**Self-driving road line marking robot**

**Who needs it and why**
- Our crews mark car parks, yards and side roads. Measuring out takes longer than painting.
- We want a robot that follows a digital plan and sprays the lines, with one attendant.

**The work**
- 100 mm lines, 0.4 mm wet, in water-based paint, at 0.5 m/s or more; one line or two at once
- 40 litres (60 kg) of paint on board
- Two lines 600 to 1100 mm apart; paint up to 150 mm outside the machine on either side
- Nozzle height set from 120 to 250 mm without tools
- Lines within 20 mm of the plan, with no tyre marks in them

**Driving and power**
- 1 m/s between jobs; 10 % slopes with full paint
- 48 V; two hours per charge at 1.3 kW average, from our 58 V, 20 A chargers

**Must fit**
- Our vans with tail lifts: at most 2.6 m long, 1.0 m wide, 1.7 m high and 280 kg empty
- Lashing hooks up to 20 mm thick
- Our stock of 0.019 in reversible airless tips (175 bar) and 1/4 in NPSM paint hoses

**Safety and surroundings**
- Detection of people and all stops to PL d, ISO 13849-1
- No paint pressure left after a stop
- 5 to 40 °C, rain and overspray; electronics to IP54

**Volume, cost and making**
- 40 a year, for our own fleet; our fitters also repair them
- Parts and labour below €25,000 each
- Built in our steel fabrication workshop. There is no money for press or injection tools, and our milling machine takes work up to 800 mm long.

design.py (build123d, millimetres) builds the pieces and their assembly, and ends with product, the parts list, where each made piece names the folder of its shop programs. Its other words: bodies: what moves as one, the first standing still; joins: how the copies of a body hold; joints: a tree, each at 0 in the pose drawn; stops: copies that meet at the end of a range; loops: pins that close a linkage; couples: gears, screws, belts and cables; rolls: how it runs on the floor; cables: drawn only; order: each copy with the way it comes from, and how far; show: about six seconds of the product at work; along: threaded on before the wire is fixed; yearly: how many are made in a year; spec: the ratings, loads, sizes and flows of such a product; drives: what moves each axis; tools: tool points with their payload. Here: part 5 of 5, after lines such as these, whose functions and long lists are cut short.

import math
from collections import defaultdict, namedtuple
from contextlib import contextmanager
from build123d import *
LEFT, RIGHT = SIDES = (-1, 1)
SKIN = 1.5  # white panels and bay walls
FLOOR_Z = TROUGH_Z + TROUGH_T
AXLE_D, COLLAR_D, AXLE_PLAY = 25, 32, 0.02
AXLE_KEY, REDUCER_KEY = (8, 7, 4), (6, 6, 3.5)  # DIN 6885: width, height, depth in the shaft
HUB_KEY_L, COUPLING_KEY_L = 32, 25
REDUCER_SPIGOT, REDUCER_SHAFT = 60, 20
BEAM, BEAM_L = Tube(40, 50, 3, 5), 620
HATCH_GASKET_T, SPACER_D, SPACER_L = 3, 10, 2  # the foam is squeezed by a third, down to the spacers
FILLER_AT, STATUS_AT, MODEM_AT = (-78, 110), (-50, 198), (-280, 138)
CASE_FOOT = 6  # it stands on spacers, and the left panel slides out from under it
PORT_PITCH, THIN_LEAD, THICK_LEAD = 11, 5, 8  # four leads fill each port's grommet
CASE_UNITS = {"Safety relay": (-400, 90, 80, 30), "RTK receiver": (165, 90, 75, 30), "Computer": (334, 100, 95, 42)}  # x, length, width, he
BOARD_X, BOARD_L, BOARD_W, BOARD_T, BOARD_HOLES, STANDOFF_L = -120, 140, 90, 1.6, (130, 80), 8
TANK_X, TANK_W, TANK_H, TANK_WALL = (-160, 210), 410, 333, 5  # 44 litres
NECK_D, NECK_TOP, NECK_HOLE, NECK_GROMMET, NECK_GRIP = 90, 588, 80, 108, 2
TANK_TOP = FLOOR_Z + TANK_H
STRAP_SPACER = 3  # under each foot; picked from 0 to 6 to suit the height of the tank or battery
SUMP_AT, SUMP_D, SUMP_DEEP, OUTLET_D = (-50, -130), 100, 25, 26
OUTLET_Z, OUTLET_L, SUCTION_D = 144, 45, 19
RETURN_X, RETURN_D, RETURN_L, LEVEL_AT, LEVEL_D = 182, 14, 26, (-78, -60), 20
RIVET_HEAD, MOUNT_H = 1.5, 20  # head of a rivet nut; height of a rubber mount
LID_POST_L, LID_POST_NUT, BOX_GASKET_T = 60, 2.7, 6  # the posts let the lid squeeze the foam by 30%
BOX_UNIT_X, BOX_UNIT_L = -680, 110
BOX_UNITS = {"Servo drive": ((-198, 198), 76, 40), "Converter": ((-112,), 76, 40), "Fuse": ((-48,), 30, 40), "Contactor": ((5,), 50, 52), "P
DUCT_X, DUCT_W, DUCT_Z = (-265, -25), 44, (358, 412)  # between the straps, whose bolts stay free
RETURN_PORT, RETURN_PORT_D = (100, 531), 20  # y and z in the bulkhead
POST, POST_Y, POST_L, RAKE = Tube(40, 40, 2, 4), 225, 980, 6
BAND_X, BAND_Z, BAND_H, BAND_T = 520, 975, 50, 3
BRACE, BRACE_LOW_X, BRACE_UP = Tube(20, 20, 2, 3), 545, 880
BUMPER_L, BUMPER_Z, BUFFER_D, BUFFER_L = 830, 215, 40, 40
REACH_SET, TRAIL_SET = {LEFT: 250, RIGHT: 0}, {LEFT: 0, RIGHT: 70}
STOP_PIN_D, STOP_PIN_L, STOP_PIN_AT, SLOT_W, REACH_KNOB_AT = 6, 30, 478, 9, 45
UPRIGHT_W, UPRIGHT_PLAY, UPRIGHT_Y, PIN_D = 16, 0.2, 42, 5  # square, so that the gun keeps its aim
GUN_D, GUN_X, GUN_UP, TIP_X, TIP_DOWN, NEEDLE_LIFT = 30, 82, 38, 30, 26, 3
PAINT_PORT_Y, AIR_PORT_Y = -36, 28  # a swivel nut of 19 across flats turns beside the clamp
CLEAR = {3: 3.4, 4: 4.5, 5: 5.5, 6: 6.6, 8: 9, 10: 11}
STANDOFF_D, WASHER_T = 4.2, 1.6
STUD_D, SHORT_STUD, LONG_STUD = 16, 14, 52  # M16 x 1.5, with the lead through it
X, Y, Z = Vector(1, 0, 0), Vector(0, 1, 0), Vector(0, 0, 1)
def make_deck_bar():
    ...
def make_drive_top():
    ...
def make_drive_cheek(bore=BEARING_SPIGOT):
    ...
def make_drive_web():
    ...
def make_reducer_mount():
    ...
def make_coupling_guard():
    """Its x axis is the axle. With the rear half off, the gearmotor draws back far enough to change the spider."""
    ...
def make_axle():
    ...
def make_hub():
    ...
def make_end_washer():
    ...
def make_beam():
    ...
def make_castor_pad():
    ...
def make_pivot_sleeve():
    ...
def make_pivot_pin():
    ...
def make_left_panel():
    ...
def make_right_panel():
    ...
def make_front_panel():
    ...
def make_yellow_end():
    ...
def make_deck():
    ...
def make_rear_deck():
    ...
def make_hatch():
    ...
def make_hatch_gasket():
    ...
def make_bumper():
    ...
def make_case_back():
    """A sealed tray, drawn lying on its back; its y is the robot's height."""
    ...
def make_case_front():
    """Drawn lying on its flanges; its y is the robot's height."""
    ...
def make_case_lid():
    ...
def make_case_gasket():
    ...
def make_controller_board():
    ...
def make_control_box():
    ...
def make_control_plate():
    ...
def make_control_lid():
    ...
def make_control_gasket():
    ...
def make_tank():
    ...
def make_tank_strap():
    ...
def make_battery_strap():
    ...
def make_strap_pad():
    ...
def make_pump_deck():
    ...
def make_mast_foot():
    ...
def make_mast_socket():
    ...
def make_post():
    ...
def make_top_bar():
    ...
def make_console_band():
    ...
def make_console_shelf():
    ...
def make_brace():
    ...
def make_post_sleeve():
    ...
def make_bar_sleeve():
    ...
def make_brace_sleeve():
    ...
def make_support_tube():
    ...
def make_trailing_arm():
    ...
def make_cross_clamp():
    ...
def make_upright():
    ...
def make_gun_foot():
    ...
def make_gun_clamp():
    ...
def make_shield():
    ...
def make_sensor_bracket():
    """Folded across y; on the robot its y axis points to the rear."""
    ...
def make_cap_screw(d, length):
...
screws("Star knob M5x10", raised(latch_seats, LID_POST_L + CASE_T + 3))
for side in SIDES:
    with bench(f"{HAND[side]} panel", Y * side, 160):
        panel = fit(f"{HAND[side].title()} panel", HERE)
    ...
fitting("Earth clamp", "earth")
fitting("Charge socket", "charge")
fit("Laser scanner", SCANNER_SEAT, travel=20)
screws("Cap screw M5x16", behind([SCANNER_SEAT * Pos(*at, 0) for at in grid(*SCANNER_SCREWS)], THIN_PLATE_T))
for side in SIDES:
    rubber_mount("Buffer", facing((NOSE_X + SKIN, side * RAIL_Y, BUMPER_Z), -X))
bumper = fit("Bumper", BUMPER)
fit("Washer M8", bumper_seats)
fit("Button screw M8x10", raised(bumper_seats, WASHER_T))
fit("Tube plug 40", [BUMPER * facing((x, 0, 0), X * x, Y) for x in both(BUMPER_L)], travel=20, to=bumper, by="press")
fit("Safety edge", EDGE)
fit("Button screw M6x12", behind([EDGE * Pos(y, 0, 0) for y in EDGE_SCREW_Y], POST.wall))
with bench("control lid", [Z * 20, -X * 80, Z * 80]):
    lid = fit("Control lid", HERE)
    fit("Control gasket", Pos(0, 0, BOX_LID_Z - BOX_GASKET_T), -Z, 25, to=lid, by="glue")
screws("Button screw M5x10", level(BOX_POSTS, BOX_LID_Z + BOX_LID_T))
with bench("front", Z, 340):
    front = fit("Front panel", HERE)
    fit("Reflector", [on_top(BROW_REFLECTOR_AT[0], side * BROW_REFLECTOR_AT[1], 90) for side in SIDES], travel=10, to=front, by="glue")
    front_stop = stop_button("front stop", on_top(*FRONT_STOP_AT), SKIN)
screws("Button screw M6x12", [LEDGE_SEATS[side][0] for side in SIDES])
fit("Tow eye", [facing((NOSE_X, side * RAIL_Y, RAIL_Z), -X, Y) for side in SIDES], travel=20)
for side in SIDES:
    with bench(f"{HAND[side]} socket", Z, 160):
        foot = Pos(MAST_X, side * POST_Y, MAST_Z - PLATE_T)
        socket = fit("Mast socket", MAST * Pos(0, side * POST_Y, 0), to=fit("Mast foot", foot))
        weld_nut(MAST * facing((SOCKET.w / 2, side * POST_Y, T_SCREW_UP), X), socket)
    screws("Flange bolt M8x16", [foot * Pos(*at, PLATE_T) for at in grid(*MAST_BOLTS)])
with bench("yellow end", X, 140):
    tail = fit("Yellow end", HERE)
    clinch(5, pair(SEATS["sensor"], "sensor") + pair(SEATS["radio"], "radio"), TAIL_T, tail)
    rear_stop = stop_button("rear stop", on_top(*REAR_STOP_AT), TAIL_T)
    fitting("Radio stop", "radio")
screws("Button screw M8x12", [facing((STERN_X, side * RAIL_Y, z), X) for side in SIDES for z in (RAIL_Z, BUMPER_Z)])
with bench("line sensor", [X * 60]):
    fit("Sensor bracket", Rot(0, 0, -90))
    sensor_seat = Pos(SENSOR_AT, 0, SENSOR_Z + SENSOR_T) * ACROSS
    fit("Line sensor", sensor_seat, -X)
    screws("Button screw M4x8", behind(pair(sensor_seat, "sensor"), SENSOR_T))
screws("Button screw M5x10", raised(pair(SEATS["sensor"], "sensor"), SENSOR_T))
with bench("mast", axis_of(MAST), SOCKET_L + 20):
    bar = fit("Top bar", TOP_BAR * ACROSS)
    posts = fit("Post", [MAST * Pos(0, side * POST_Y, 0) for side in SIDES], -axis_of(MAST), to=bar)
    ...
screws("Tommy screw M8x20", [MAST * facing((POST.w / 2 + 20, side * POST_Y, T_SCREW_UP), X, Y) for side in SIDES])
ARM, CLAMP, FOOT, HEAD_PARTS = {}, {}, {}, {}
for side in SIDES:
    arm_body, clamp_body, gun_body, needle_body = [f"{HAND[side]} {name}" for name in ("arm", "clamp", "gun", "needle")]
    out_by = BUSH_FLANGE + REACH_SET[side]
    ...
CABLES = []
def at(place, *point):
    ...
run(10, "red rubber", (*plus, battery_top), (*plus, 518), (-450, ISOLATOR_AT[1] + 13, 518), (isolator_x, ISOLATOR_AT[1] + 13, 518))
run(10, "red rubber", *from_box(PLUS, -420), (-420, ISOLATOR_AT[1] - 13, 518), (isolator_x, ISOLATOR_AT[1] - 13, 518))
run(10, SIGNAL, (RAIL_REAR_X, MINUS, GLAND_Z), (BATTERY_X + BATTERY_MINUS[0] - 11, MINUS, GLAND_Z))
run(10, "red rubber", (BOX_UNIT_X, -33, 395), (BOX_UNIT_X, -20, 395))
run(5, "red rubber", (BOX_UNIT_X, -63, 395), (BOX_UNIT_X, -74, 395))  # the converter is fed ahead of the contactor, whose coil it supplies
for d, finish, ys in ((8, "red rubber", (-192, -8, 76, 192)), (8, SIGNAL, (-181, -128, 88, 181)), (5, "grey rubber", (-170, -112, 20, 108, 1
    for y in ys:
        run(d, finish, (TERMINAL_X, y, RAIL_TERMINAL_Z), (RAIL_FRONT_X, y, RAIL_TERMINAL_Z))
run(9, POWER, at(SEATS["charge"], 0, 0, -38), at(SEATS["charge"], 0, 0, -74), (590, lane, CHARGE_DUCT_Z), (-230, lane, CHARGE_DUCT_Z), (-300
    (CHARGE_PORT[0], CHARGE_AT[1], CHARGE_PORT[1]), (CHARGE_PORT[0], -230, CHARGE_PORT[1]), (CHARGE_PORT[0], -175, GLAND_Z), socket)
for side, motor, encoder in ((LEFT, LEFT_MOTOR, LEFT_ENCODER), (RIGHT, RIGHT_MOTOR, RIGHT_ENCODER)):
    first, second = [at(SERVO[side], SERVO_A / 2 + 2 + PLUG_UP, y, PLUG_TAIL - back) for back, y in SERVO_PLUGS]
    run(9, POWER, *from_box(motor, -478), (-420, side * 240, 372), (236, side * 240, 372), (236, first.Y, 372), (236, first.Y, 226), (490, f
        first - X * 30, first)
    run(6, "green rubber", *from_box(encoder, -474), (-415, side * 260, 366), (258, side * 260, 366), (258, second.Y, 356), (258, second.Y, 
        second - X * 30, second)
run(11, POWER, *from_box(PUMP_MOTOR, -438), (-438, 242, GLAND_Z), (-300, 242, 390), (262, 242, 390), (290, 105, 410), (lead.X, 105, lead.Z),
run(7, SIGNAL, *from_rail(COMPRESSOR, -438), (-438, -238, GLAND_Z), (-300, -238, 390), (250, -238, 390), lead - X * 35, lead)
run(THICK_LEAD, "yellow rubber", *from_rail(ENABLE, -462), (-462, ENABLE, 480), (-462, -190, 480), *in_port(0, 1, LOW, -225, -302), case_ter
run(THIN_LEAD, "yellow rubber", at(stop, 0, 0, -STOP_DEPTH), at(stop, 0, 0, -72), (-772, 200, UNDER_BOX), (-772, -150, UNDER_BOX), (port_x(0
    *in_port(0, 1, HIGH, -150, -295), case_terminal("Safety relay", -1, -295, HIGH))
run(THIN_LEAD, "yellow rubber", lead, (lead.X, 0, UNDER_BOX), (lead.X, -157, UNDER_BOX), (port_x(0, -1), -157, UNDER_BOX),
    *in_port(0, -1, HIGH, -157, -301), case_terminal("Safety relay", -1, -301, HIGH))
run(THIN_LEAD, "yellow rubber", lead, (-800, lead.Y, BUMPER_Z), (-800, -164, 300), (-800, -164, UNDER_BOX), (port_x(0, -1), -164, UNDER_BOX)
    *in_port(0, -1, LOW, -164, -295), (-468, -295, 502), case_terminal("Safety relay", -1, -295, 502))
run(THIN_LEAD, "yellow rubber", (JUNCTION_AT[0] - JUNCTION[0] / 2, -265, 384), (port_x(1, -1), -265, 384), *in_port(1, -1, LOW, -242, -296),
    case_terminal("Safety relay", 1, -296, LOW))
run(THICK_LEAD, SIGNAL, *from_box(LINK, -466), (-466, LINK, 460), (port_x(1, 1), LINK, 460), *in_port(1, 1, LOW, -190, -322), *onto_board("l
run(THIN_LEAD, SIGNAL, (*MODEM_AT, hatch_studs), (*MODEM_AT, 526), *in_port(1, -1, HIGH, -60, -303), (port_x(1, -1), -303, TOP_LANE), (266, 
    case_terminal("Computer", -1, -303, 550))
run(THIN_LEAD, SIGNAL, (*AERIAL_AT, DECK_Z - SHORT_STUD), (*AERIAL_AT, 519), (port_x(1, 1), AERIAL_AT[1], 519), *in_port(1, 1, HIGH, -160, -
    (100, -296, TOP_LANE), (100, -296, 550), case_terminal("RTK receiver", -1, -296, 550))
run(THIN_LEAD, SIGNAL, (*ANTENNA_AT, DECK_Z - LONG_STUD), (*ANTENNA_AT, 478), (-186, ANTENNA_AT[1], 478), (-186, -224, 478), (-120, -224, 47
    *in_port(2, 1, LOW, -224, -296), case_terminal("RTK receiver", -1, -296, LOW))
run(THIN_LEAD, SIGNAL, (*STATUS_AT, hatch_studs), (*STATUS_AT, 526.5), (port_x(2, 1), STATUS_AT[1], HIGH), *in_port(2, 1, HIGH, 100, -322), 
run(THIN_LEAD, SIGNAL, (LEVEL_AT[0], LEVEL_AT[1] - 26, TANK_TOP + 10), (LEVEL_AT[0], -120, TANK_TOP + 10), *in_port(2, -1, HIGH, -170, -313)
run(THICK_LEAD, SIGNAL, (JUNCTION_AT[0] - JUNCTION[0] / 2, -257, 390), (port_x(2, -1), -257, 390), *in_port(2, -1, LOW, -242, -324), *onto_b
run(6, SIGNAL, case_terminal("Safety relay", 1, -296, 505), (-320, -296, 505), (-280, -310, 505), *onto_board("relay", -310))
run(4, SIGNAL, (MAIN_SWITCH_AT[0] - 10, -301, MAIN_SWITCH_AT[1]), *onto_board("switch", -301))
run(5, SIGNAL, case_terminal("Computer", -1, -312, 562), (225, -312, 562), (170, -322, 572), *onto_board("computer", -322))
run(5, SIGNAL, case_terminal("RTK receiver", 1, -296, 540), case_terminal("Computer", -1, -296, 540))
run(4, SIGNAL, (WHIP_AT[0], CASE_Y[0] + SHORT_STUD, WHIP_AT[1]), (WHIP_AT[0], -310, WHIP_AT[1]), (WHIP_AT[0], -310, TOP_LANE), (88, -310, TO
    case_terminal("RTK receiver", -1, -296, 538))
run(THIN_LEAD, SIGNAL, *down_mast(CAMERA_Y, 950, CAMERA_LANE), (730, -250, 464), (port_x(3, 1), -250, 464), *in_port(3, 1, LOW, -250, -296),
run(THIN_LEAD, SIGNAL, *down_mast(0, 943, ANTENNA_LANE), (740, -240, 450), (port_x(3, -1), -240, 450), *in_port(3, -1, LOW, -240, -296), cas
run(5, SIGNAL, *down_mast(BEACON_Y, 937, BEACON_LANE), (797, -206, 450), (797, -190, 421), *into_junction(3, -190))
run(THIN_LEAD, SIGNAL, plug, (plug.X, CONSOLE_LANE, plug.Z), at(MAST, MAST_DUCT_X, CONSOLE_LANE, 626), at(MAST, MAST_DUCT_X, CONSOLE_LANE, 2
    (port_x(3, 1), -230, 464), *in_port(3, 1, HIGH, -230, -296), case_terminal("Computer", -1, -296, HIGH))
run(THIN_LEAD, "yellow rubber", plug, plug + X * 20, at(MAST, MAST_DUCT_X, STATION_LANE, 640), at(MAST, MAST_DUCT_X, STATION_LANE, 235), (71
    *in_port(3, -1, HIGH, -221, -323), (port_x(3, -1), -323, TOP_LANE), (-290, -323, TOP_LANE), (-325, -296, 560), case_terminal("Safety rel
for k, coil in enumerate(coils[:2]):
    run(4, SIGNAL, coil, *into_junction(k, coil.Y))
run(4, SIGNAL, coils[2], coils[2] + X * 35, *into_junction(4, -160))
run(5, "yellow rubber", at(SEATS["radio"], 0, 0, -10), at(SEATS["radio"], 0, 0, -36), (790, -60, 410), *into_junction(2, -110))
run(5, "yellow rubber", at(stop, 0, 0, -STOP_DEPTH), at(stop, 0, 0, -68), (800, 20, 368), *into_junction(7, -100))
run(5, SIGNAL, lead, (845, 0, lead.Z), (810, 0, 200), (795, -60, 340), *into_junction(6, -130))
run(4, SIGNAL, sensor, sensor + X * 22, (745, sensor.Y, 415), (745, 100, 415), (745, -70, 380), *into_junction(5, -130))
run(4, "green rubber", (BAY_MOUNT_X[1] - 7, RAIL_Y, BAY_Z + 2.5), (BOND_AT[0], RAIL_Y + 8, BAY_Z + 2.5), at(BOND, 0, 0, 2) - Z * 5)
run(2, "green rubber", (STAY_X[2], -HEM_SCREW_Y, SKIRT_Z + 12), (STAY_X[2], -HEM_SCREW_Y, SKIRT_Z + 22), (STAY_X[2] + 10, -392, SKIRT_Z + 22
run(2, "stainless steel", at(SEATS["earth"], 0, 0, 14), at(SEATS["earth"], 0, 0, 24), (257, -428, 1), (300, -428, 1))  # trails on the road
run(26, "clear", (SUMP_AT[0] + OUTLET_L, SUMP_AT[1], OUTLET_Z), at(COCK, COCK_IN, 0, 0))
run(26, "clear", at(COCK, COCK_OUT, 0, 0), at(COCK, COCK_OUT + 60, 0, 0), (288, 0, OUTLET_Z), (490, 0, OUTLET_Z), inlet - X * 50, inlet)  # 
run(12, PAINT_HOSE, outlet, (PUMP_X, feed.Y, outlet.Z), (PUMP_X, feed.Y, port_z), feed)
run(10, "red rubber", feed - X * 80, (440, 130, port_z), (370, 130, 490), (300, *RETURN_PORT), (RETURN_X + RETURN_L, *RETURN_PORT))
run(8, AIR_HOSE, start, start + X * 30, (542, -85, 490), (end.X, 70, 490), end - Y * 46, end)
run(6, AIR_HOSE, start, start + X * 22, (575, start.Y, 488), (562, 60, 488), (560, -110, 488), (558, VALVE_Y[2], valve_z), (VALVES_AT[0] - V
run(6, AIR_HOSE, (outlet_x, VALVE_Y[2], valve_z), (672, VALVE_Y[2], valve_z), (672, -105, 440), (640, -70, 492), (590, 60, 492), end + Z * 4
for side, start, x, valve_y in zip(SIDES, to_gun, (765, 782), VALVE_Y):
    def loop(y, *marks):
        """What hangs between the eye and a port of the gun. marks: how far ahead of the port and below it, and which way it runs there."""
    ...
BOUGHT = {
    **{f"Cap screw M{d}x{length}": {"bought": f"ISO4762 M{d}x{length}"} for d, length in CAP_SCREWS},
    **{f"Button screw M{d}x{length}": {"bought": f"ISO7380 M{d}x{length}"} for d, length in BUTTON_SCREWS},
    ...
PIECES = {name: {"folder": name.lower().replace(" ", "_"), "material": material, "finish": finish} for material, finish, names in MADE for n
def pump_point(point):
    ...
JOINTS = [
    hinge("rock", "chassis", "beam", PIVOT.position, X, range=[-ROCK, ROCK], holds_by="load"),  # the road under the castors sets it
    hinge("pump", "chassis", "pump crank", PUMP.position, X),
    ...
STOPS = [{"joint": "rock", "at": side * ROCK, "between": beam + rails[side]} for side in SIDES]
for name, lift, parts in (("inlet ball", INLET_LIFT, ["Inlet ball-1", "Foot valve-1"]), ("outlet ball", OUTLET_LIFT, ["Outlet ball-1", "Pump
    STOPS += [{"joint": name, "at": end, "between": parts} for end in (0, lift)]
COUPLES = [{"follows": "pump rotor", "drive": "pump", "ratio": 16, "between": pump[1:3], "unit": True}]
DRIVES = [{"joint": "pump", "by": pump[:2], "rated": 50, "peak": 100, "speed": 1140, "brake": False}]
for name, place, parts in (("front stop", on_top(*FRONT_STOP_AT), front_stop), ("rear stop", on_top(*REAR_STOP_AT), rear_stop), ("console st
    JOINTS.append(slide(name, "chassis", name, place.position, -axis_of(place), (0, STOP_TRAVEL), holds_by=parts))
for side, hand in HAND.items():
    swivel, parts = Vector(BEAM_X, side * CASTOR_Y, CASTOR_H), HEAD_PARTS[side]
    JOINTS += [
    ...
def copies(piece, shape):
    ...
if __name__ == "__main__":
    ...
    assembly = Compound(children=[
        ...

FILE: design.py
        *copies("Rivet nut M6", make_rivet_nut(6)),  # Rivet nut M6
        *copies("Rivet nut M8", make_rivet_nut(8)),  # Rivet nut M8
        *copies("Drive top", make_drive_top()),  # Drive top
        *copies("Drive cheek", make_drive_cheek()),  # Drive cheek
        *copies("Drive web", make_drive_web()),  # Drive web
        *copies("Axle", make_axle()),  # Axle
        *copies("Bearing housing", make_bearing_housing()),  # Bearing housing
        *copies("Bearing outer ring", make_bearing_outer_ring()),  # Bearing outer ring
        *copies("Bearing inner ring", make_bearing_inner_ring()),  # Bearing inner ring
        *copies("Cap screw M10x20", make_cap_screw(10, 20)),  # Cap screw M10x20
        *copies("Flange bolt M10x25", make_flange_bolt(10, 25)),  # Flange bolt M10x25
        *copies("Key 8x7x25", make_key(AXLE_KEY, COUPLING_KEY_L)),  # Key 8x7x25
        *copies("Key 8x7x32", make_key(AXLE_KEY, HUB_KEY_L)),  # Key 8x7x32
        *copies("Axle coupling hub", make_coupling_hub(AXLE_D, AXLE_KEY, 0)),  # Axle coupling hub
        *copies("Coupling spider", make_coupling_spider()),  # Coupling spider
        *copies("Reducer coupling hub", make_coupling_hub(REDUCER_SHAFT, REDUCER_KEY, 45)),  # Reducer coupling hub
        *copies("Reducer housing", make_reducer_housing()),  # Reducer housing
        *copies("Reducer output", make_reducer_output()),  # Reducer output
        *copies("Reducer input", make_reducer_input()),  # Reducer input
        *copies("Key 6x6x25", make_key(REDUCER_KEY, COUPLING_KEY_L)),  # Key 6x6x25
        *copies("Servo case", make_servo_case()),  # Servo case
        *copies("Servo stator", make_ring(54, 31, (-88, -18))),  # Servo stator
        *copies("Servo brake", make_ring(54, 10.2, (-124, -99))),  # Servo brake
        *copies("Servo encoder", make_ring(54, 10.2, (-145, -128))),  # Servo encoder
        *copies("Servo rotor", make_servo_rotor()),  # Servo rotor
        *copies("Brake lever", make_brake_lever()),  # Brake lever
        *copies("Cap screw M5x16", make_cap_screw(5, 16)),  # Cap screw M5x16
        *copies("Reducer mount", make_reducer_mount()),  # Reducer mount
        *copies("Coupling guard", make_coupling_guard()),  # Coupling guard
        *copies("Button screw M4x8", make_button_screw(4, 8)),  # Button screw M4x8
        *copies("Flange bolt M8x20", make_flange_bolt(8, 20)),  # Flange bolt M8x20
        *copies("Set screw M6x10", make_set_screw(6, 10)),  # Set screw M6x10
        *copies("Hub", make_hub()),  # Hub
        *copies("End washer", make_end_washer()),  # End washer
        *copies("Flange bolt M10x50", make_flange_bolt(10, 50)),  # Flange bolt M10x50
        *copies("Tyre", make_tyre()),  # Tyre
        *copies("Wheel rim", make_wheel_rim()),  # Wheel rim
        *copies("Flange bolt M10x16", make_flange_bolt(10, 16)),  # Flange bolt M10x16
        *copies("Servo plug", make_servo_plug()),  # Servo plug
        *copies("Beam", make_beam()),  # Beam
        *copies("Pivot sleeve", make_pivot_sleeve()),  # Pivot sleeve
        *copies("Castor pad", make_castor_pad()),  # Castor pad
        *copies("Tube plug 40x50", make_tube_plug(BEAM, 5, 13, 1.6)),  # Tube plug 40x50
        *copies("Pivot bush", make_pivot_bush()),  # Pivot bush
        *copies("Castor plate", make_castor_plate()),  # Castor plate
        *copies("Castor fork", make_castor_fork()),  # Castor fork
        *copies("Castor wheel", make_castor_wheel()),  # Castor wheel
        *copies("Flange bolt M10x20", make_flange_bolt(10, 20)),  # Flange bolt M10x20
        *copies("Flange nut M10", make_flange_nut()),  # Flange nut M10
        *copies("Pivot pin", make_pivot_pin()),  # Pivot pin
        *copies("Button screw M6x12", make_button_screw(6, 12)),  # Button screw M6x12
        *copies("Circlip", make_circlip()),  # Circlip
        *copies("Cable duct", make_duct(DUCT_X[1] - DUCT_X[0], DUCT_W, DUCT_Z[1] - DUCT_Z[0])),  # Cable duct
        *copies("Stud M6x20", make_flush_stud(6, 20)),  # Stud M6x20
        *copies("Cock body", make_cock_body()),  # Cock body
        *copies("Cock plug", make_cock_plug()),  # Cock plug
        *copies("Lock nut M6", make_lock_nut(6)),  # Lock nut M6
        *copies("Tank", make_tank()),  # Tank
        *copies("Outlet spigot", make_tank_spigot(OUTLET_D, SUCTION_D, FLOOR_Z - SUMP_DEEP - OUTLET_Z, OUTLET_L)),  # Outlet spigot
        *copies("Return spigot", make_tank_spigot(RETURN_D, 8, RETURN_PORT[1] - TANK_TOP, RETURN_L)),  # Return spigot
        *copies("Filler neck", make_filler_neck()),  # Filler neck
        *copies("Level sensor", make_level_sensor()),  # Level sensor
        *copies("Battery", make_battery()),  # Battery
        *copies("Strap spacer", make_washer(18, 6.4, STRAP_SPACER)),  # Strap spacer
        *copies("Tank strap", make_tank_strap()),  # Tank strap
        *copies("Strap pad", make_strap_pad()),  # Strap pad
        *copies("Battery strap", make_battery_strap()),  # Battery strap
        *copies("Flange bolt M6x25", make_flange_bolt(6, 25)),  # Flange bolt M6x25
        *copies("Mount stud plate", make_mount_stud(30, 20)),  # Mount stud plate
        *copies("Mount rubber", make_mount_rubber(30, MOUNT_H, 7)),  # Mount rubber
        *copies("Mount nut plate", make_mount_nut(30, MOUNT_H, 7)),  # Mount nut plate
        *copies("Control box", make_control_box()),  # Control box
        *copies("Control plate", make_control_plate()),  # Control plate
        *copies("Servo drive", make_module(BOX_UNIT_L, *BOX_UNITS["Servo drive"][1:], 8)),  # Servo drive
        *copies("Converter", make_module(BOX_UNIT_L, *BOX_UNITS["Converter"][1:], 8)),  # Converter
        *copies("Fuse", make_module(BOX_UNIT_L, *BOX_UNITS["Fuse"][1:])),  # Fuse
        *copies("Contactor", make_module(BOX_UNIT_L, *BOX_UNITS["Contactor"][1:])),  # Contactor
        *copies("Pump drive", make_module(BOX_UNIT_L, *BOX_UNITS["Pump drive"][1:], 11)),  # Pump drive
        *copies("Terminal rail", make_terminal_rail()),  # Terminal rail
        *copies("Cap screw M4x8", make_cap_screw(4, 8)),  # Cap screw M4x8
        *copies("Thin nut M5", make_nut(5, 8, LID_POST_NUT)),  # Thin nut M5
        *copies("Lid post", make_lid_post()),  # Lid post
        *copies("Cable gland", make_gland()),  # Cable gland
        *copies("Gland nut", make_nut(20, 26, 6)),  # Gland nut

        *copies("Washer M8", make_washer(16, 8.4, WASHER_T)),  # Washer M8
        *copies("Button screw M8x16", make_button_screw(8, 16)),  # Button screw M8x16
        *copies("Control lid", make_control_lid()),  # Control lid
        *copies("Control gasket", make_control_gasket()),  # Control gasket
        *copies("Button screw M5x10", make_button_screw(5, 10)),  # Button screw M5x10
        *copies("Charge duct", make_flat_duct()),  # Charge duct
        *copies("Grommet 20", make_grommet(20, 15, SKIN)),  # Grommet 20
        *copies("Junction box", make_junction_box()),  # Junction box
        *copies("Pump deck", make_pump_deck()),  # Pump deck
        *copies("Pump motor", make_pump_motor()),  # Pump motor
        *copies("Pump rotor", make_pump_rotor()),  # Pump rotor
        *copies("Pump crank", make_pump_crank()),  # Pump crank
        *copies("Pump link", make_pump_link()),  # Pump link
        *copies("Pump rod", make_pump_rod()),  # Pump rod
        *copies("Piston packing", make_packing(25, (-185, -169))),  # Piston packing
        *copies("Outlet ball", make_ball(OUTLET_BALL)),  # Outlet ball
        *copies("Pump case", make_pump_case()),  # Pump case
        *copies("Packing nut", make_ring(30, 18.4, (-106, -100))),  # Packing nut
        *copies("Throat packing", make_packing(30, (-122, -106))),  # Throat packing
        *copies("Pump cylinder", make_pump_cylinder()),  # Pump cylinder
        *copies("Pump sleeve", make_ring(32, 25.06, (-196, -132))),  # Pump sleeve
        *copies("Foot valve", make_foot_valve()),  # Foot valve
        *copies("Inlet ball", make_ball(INLET_BALL)),  # Inlet ball
        *copies("Flange bolt M8x25", make_flange_bolt(8, 25)),  # Flange bolt M8x25
        *copies("Lock nut M8", make_lock_nut(8)),  # Lock nut M8
        *copies("Compressor", make_compressor()),  # Compressor
        *copies("Air receiver", make_air_receiver()),  # Air receiver
        *copies("Manifold", make_manifold()),  # Manifold
        *copies("Cap screw M6x10", make_cap_screw(6, 10)),  # Cap screw M6x10
        *copies("Cap screw M6x12", make_cap_screw(6, 12)),  # Cap screw M6x12
        *copies("Accumulator", make_accumulator()),  # Accumulator
        *copies("Valve base", make_valve_base()),  # Valve base
        *copies("Air valve", make_air_valve()),  # Air valve
        *copies("Button screw M8x12", make_button_screw(8, 12)),  # Button screw M8x12
        *copies("Deck bar", make_deck_bar()),  # Deck bar
        *copies("Deck", make_deck()),  # Deck
        *copies("Clinch nut M5", make_clinch_nut(5)),  # Clinch nut M5
        *copies("Aerial", make_stud_fitting([(26, 10, 3), (16, 70, 6)], SHORT_STUD)),  # Aerial
        *copies("Stud nut", make_nut(STUD_D, 24, 8)),  # Stud nut
        *copies("Satellite antenna", make_stud_fitting([(40, 16, 1), (120, 56, 36)], LONG_STUD)),  # Satellite antenna
        *copies("Isolator", make_isolator()),  # Isolator
        *copies("Rear deck", make_rear_deck()),  # Rear deck
        *copies("Hatch gasket", make_hatch_gasket()),  # Hatch gasket
        *copies("Gasket spacer", make_washer(SPACER_D, 5.3, SPACER_L)),  # Gasket spacer
        *copies("Hatch", make_hatch()),  # Hatch
        *copies("Neck grommet", make_neck_grommet()),  # Neck grommet
        *copies("Modem antenna", make_stud_fitting([(60, 70, 12)], SHORT_STUD)),  # Modem antenna
        *copies("Status lamp", make_stud_fitting([(55, 22, 2), (48, 66, 14)], SHORT_STUD)),  # Status lamp
        *copies("Filler cap", make_filler_cap()),  # Filler cap
        *copies("Left panel", make_left_panel()),  # Left panel
        *copies("Reflector", make_reflector()),  # Reflector
        *copies("Right panel", make_right_panel()),  # Right panel
        *copies("Earth clamp", make_earth_clamp()),  # Earth clamp
        *copies("Charge socket", make_charge_socket()),  # Charge socket
        *copies("Buffer stud plate", make_mount_stud(BUFFER_D, 23)),  # Buffer stud plate
        *copies("Buffer rubber", make_mount_rubber(BUFFER_D, BUFFER_L, 8)),  # Buffer rubber
        *copies("Buffer nut plate", make_mount_nut(BUFFER_D, BUFFER_L, 8)),  # Buffer nut plate
        *copies("Bumper", make_bumper()),  # Bumper
        *copies("Button screw M8x10", make_button_screw(8, 10)),  # Button screw M8x10
        *copies("Tube plug 40", make_tube_plug(POST, 5, 13, 1.6)),  # Tube plug 40
        *copies("Safety edge", make_safety_edge()),  # Safety edge
        *copies("Front panel", make_front_panel()),  # Front panel
        *copies("Stop button body", make_stop_body()),  # Stop button body
        *copies("Stop button head", make_stop_head()),  # Stop button head
        *copies("Switch ring", make_washer(29, 22, 6)),  # Switch ring
        *copies("Stop button contacts", make_stop_contacts()),  # Stop button contacts
        *copies("Laser scanner", make_scanner()),  # Laser scanner
        *copies("Tow eye", make_tow_eye()),  # Tow eye
        *copies("Case foot", make_washer(14, 6.4, CASE_FOOT)),  # Case foot
        *copies("Case back", make_case_back()),  # Case back
        *copies("Clinch nut M4", make_clinch_nut(4)),  # Clinch nut M4
        *copies("Standoff M3x8", make_washer(STANDOFF_D, 3, STANDOFF_L)),  # Standoff M3x8
        *copies("Grommet 30", make_port_grommet(THICK_LEAD)),  # Grommet 30
        *copies("Thin lead grommet", make_port_grommet(THIN_LEAD)),  # Thin lead grommet
        *copies("Stud M5x10", make_flush_stud(5, 10)),  # Stud M5x10
        *copies("Case post", make_case_post()),  # Case post
        *copies("Safety relay", make_module(*CASE_UNITS["Safety relay"][1:])),  # Safety relay
        *copies("RTK receiver", make_module(*CASE_UNITS["RTK receiver"][1:])),  # RTK receiver
        *copies("Computer", make_module(*CASE_UNITS["Computer"][1:], 10)),  # Computer
        *copies("Controller board", make_controller_board()),  # Controller board
        *copies("Cap screw M3x6", make_cap_screw(3, 6)),  # Cap screw M3x6
        *copies("Case front", make_case_front()),  # Case front
        *copies("Case gasket", make_case_gasket()),  # Case gasket
        *copies("Main switch", make_main_switch()),  # Main switch
        *copies("Whip antenna", make_whip()),  # Whip antenna
        *copies("Latch plate", make_latch_plate()),  # Latch plate
        *copies("Star knob M5x10", make_star_knob(25, 5, 10)),  # Star knob M5x10
        *copies("Case lid", make_case_lid()),  # Case lid
        *copies("Button screw M5x6", make_button_screw(5, 6)),  # Button screw M5x6
        *copies("Mast foot", make_mast_foot()),  # Mast foot
        *copies("Mast socket", make_mast_socket()),  # Mast socket
        *copies("Flange bolt M8x16", make_flange_bolt(8, 16)),  # Flange bolt M8x16
        *copies("Yellow end", make_yellow_end()),  # Yellow end
        *copies("Radio stop", make_radio_stop()),  # Radio stop
        *copies("Sensor bracket", make_sensor_bracket()),  # Sensor bracket
        *copies("Line sensor", make_line_sensor()),  # Line sensor
        *copies("Top bar", make_top_bar()),  # Top bar
        *copies("Post", make_post()),  # Post
        *copies("Bar sleeve", make_bar_sleeve()),  # Bar sleeve
        *copies("Post sleeve", make_post_sleeve()),  # Post sleeve
        *copies("Camera", make_camera()),  # Camera
        *copies("Beacon", make_stud_fitting([(80, 26, 3), (70, 96, 22)], LONG_STUD)),  # Beacon
        *copies("Console band", make_console_band()),  # Console band
        *copies("Console shelf", make_console_shelf()),  # Console shelf
        *copies("Console", make_console()),  # Console
        *copies("Stop station", make_stop_station()),  # Stop station
        *copies("Station stop head", make_stop_head()),  # Station stop head
        *copies("Reset button", make_reset_button()),  # Reset button
        *copies("Flange bolt M8x60", make_flange_bolt(8, 60)),  # Flange bolt M8x60
        *copies("Large washer M8", make_washer(28, CLEAR[8], BAND_T)),  # Large washer M8
        *copies("Brace", make_brace()),  # Brace
        *copies("Brace sleeve", make_brace_sleeve()),  # Brace sleeve
        *copies("Tube plug 20", make_tube_plug(BRACE, 3, 11, 1.2)),  # Tube plug 20
        *copies("Flange bolt M8x35", make_flange_bolt(8, 35)),  # Flange bolt M8x35
        *copies("Flange bolt M8x80", make_flange_bolt(8, 80)),  # Flange bolt M8x80
        *copies("Mast duct", make_flat_duct()),  # Mast duct
        *copies("Tommy screw M8x20", make_tommy_screw()),  # Tommy screw M8x20
        *copies("Support tube", make_support_tube()),  # Support tube
        *copies("Trailing arm", make_trailing_arm()),  # Trailing arm
        *copies("Slide bush", make_slide_bush()),  # Slide bush
        *copies("Slide glide", make_slide_glide()),  # Slide glide
        *copies("Spring pin 6x30", make_spring_pin(STOP_PIN_D, STOP_PIN_L)),  # Spring pin 6x30
        *copies("Star knob M8x16", make_star_knob(40, 8, 16)),  # Star knob M8x16
        *copies("Gun foot", make_gun_foot()),  # Gun foot
        *copies("Upright", make_upright()),  # Upright
        *copies("Gun clamp", make_gun_clamp()),  # Gun clamp
        *copies("Shield", make_shield()),  # Shield
        *copies("Button screw M5x16", make_button_screw(5, 16)),  # Button screw M5x16
        *copies("Gun body", make_gun_body()),  # Gun body
        *copies("Gun needle", make_gun_needle()),  # Gun needle
        *copies("Tip guard", make_tip_guard()),  # Tip guard
        *copies("Cap screw M5x35", make_cap_screw(5, 35)),  # Cap screw M5x35
        *copies("Cross clamp", make_cross_clamp()),  # Cross clamp
        *copies("Spring pin 5x24", make_spring_pin(PIN_D, 24)),  # Spring pin 5x24
        *copies("Star knob M6x16", make_star_knob(32, 6, 16)),  # Star knob M6x16
    ])

product = {
    "name": "Road line marking robot",
    "yearly": 40,
    "pieces": {**PIECES, **BOUGHT},
    "bodies": dict(BODIES),

    # Spring pins, bushes, tube plugs, grommets and clinch parts are drawn at the size of their holes; as sold they are larger
    "joins": JOINS,
    "joints": JOINTS,
    "stops": STOPS,
    "loops": [{"between": ["pump link", "pump rod"], "at": xyz(pump_point(WRIST_PIN)), "axis": xyz(X)}],
    "couples": COUPLES,
    "rolls": {"along": xyz(-X), "wheels": [[f"{HAND[side]} wheel", DRIVE_PARTS[side]["tyre"]] for side in SIDES] + [[f"{HAND[side]} castor", castors[side][2]] for side in SIDES]},
    "drives": DRIVES,
    "tools": [{"on": "Tank-1", "at": [sum(TANK_X) / 2, 0, FLOOR_Z + TANK_H / 2], "payload_kg": 60}],
    # 48 V rail, 55 A and 126 A peak: battery 60 Ah (100 A, 200 A for 10 s), isolator (150 A), slow fuse (100 A), contactor (150 A, with precharge for the drives),
    #   terminal rail (150 A); leads of 16 mm2. The charge socket goes straight to the battery.
    #   Wheel motors, 11 A and 33 A peak: a servo drive each (15 A, 40 A peak), by the orange lead (plugs 40 A), which has the brake's pair; encoders by the green lead.
    #   Brakes 0.3 A each from their drives' outputs, through the switch of the hand release: a latched lever opens the brake's pair, and its drive
    #   then refuses to enable and stops the other by CAN, so the robot can't drive with a brake lifted by hand.
    #   Pump motor, 28 A and 55 A peak: pump drive (35 A, 70 A peak), by its orange lead, with the Hall sensors.
    #   Compressor 2.5 A: from the rail's fused block, behind the contactor, through its own pressure switch.
    # 24 V rail, 3 A: converter (10 A), fed ahead of the contactor. The link lead takes it, with CAN, to the controller board: fuse 4 A, then the main switch.
    #   Everything on 24 V lies behind the main switch, the safety relay too (relay plug): switched off, the contactor is open and only the converter idles.
    #   Board outputs, 1 A each: three air valves and beacon by trunk and junction box, status lamp. Its computer plug feeds computer, receiver, camera and console.
    #   Board inputs: level probe; pressure and line sensor by the trunk; stop, warning field and protective field from the relay. Antennas end on receiver and computer.
    # Safe 24 V, 0.4 A: from a contact of the safety relay back to the board (fuse 1 A) and on to the three air valves, which have no other supply.
    # 5 V, 1 A and 3.3 V, 0.3 A: on the board, for CAN and the microcontroller. CAN has a TVS array at the link plug and one at the computer plug.
    # Stop circuit, by the yellow leads straight to the safety relay: front and console stop button, safety edge, the scanner's two OSSD outputs (the relay feeds it),
    #   and through the junction box the rear stop button and the radio stop. The scanner's protective field reaches 0.8 m past the edge; stopping from 1.18 m/s takes 0.4 m.
    #   By the yellow enable lead the relay drops the contactor's coil and the drives' torque: wheels, pump and compressor stop, and the brakes fall in.
    #   It also cuts the safe 24 V: the valves vent, the guns spring shut and the dump valve lets the paint back into the tank. Only the reset button closes it again.
    # The control box is sealed: its 65 W of losses pass through the plate into 0.35 m2 of wall, which then stands about 20 K above the air.
    "cables": CABLES,
    # Weldments are welded and coated before any bought part but the weld nuts goes on; here their steps stand among the others
    "order": ORDER,
    "show": [
        {"move": {"right reach": 330, "right trail": -TRAIL_SET[RIGHT], "left height": 50, "right height": 50}, "seconds": 1.2},
        {"move": {"pump": 360}, "seconds": 0.5},
        {"move": {"left needle": NEEDLE_LIFT, "right needle": NEEDLE_LIFT}, "seconds": 0.2},
        {"move": {"roll": 1000, "pump": 1800}, "seconds": 1.6, "steady": True},
        {"move": {"left needle": 0}, "seconds": 0.2},
        {"move": {"roll": 1600, "pump": 2520}, "seconds": 1, "steady": True},
        {"move": {"left needle": NEEDLE_LIFT}, "seconds": 0.2},
        {"move": {"roll": 2400, "pump": 3600}, "seconds": 1.3, "steady": True},
        {"move": {"left needle": 0, "right needle": 0}, "seconds": 0.2},
    ],
    "spec": {
        "grams": 215000,
        "volts": 48,
        "watts": 1300,
        "run_hours": 2,
        "flows": [
            {"of": "water-based paint", "bar": 0, "in": [*FILLER_AT, NECK_TOP - 10], "out": [SUMP_AT[0] + OUTLET_L - 5, SUMP_AT[1], OUTLET_Z], "bore": 12},
            {"of": "water-based paint", "bar": 0, "in": xyz(at(COCK, COCK_IN + 5, 0, 0)), "out": xyz(at(COCK, COCK_OUT - 5, 0, 0)), "open": {"cock": 0}, "shut": {"cock": -90}, "bore": 12},
            *[{"of": "water-based paint", "bar": 175, "in": xyz(at(FOOT[side], GUN_PORT_X + 2, PAINT_PORT_Y, GUN_UP)),
               "out": xyz(at(FOOT[side], GUN_X + TIP_X, 0, GUN_UP - TIP_DOWN + 2)),
               "open": {f"{hand} needle": NEEDLE_LIFT}, "shut": {f"{hand} needle": 0}, "bore": 0.5} for side, hand in HAND.items()],
        ],
    },
}
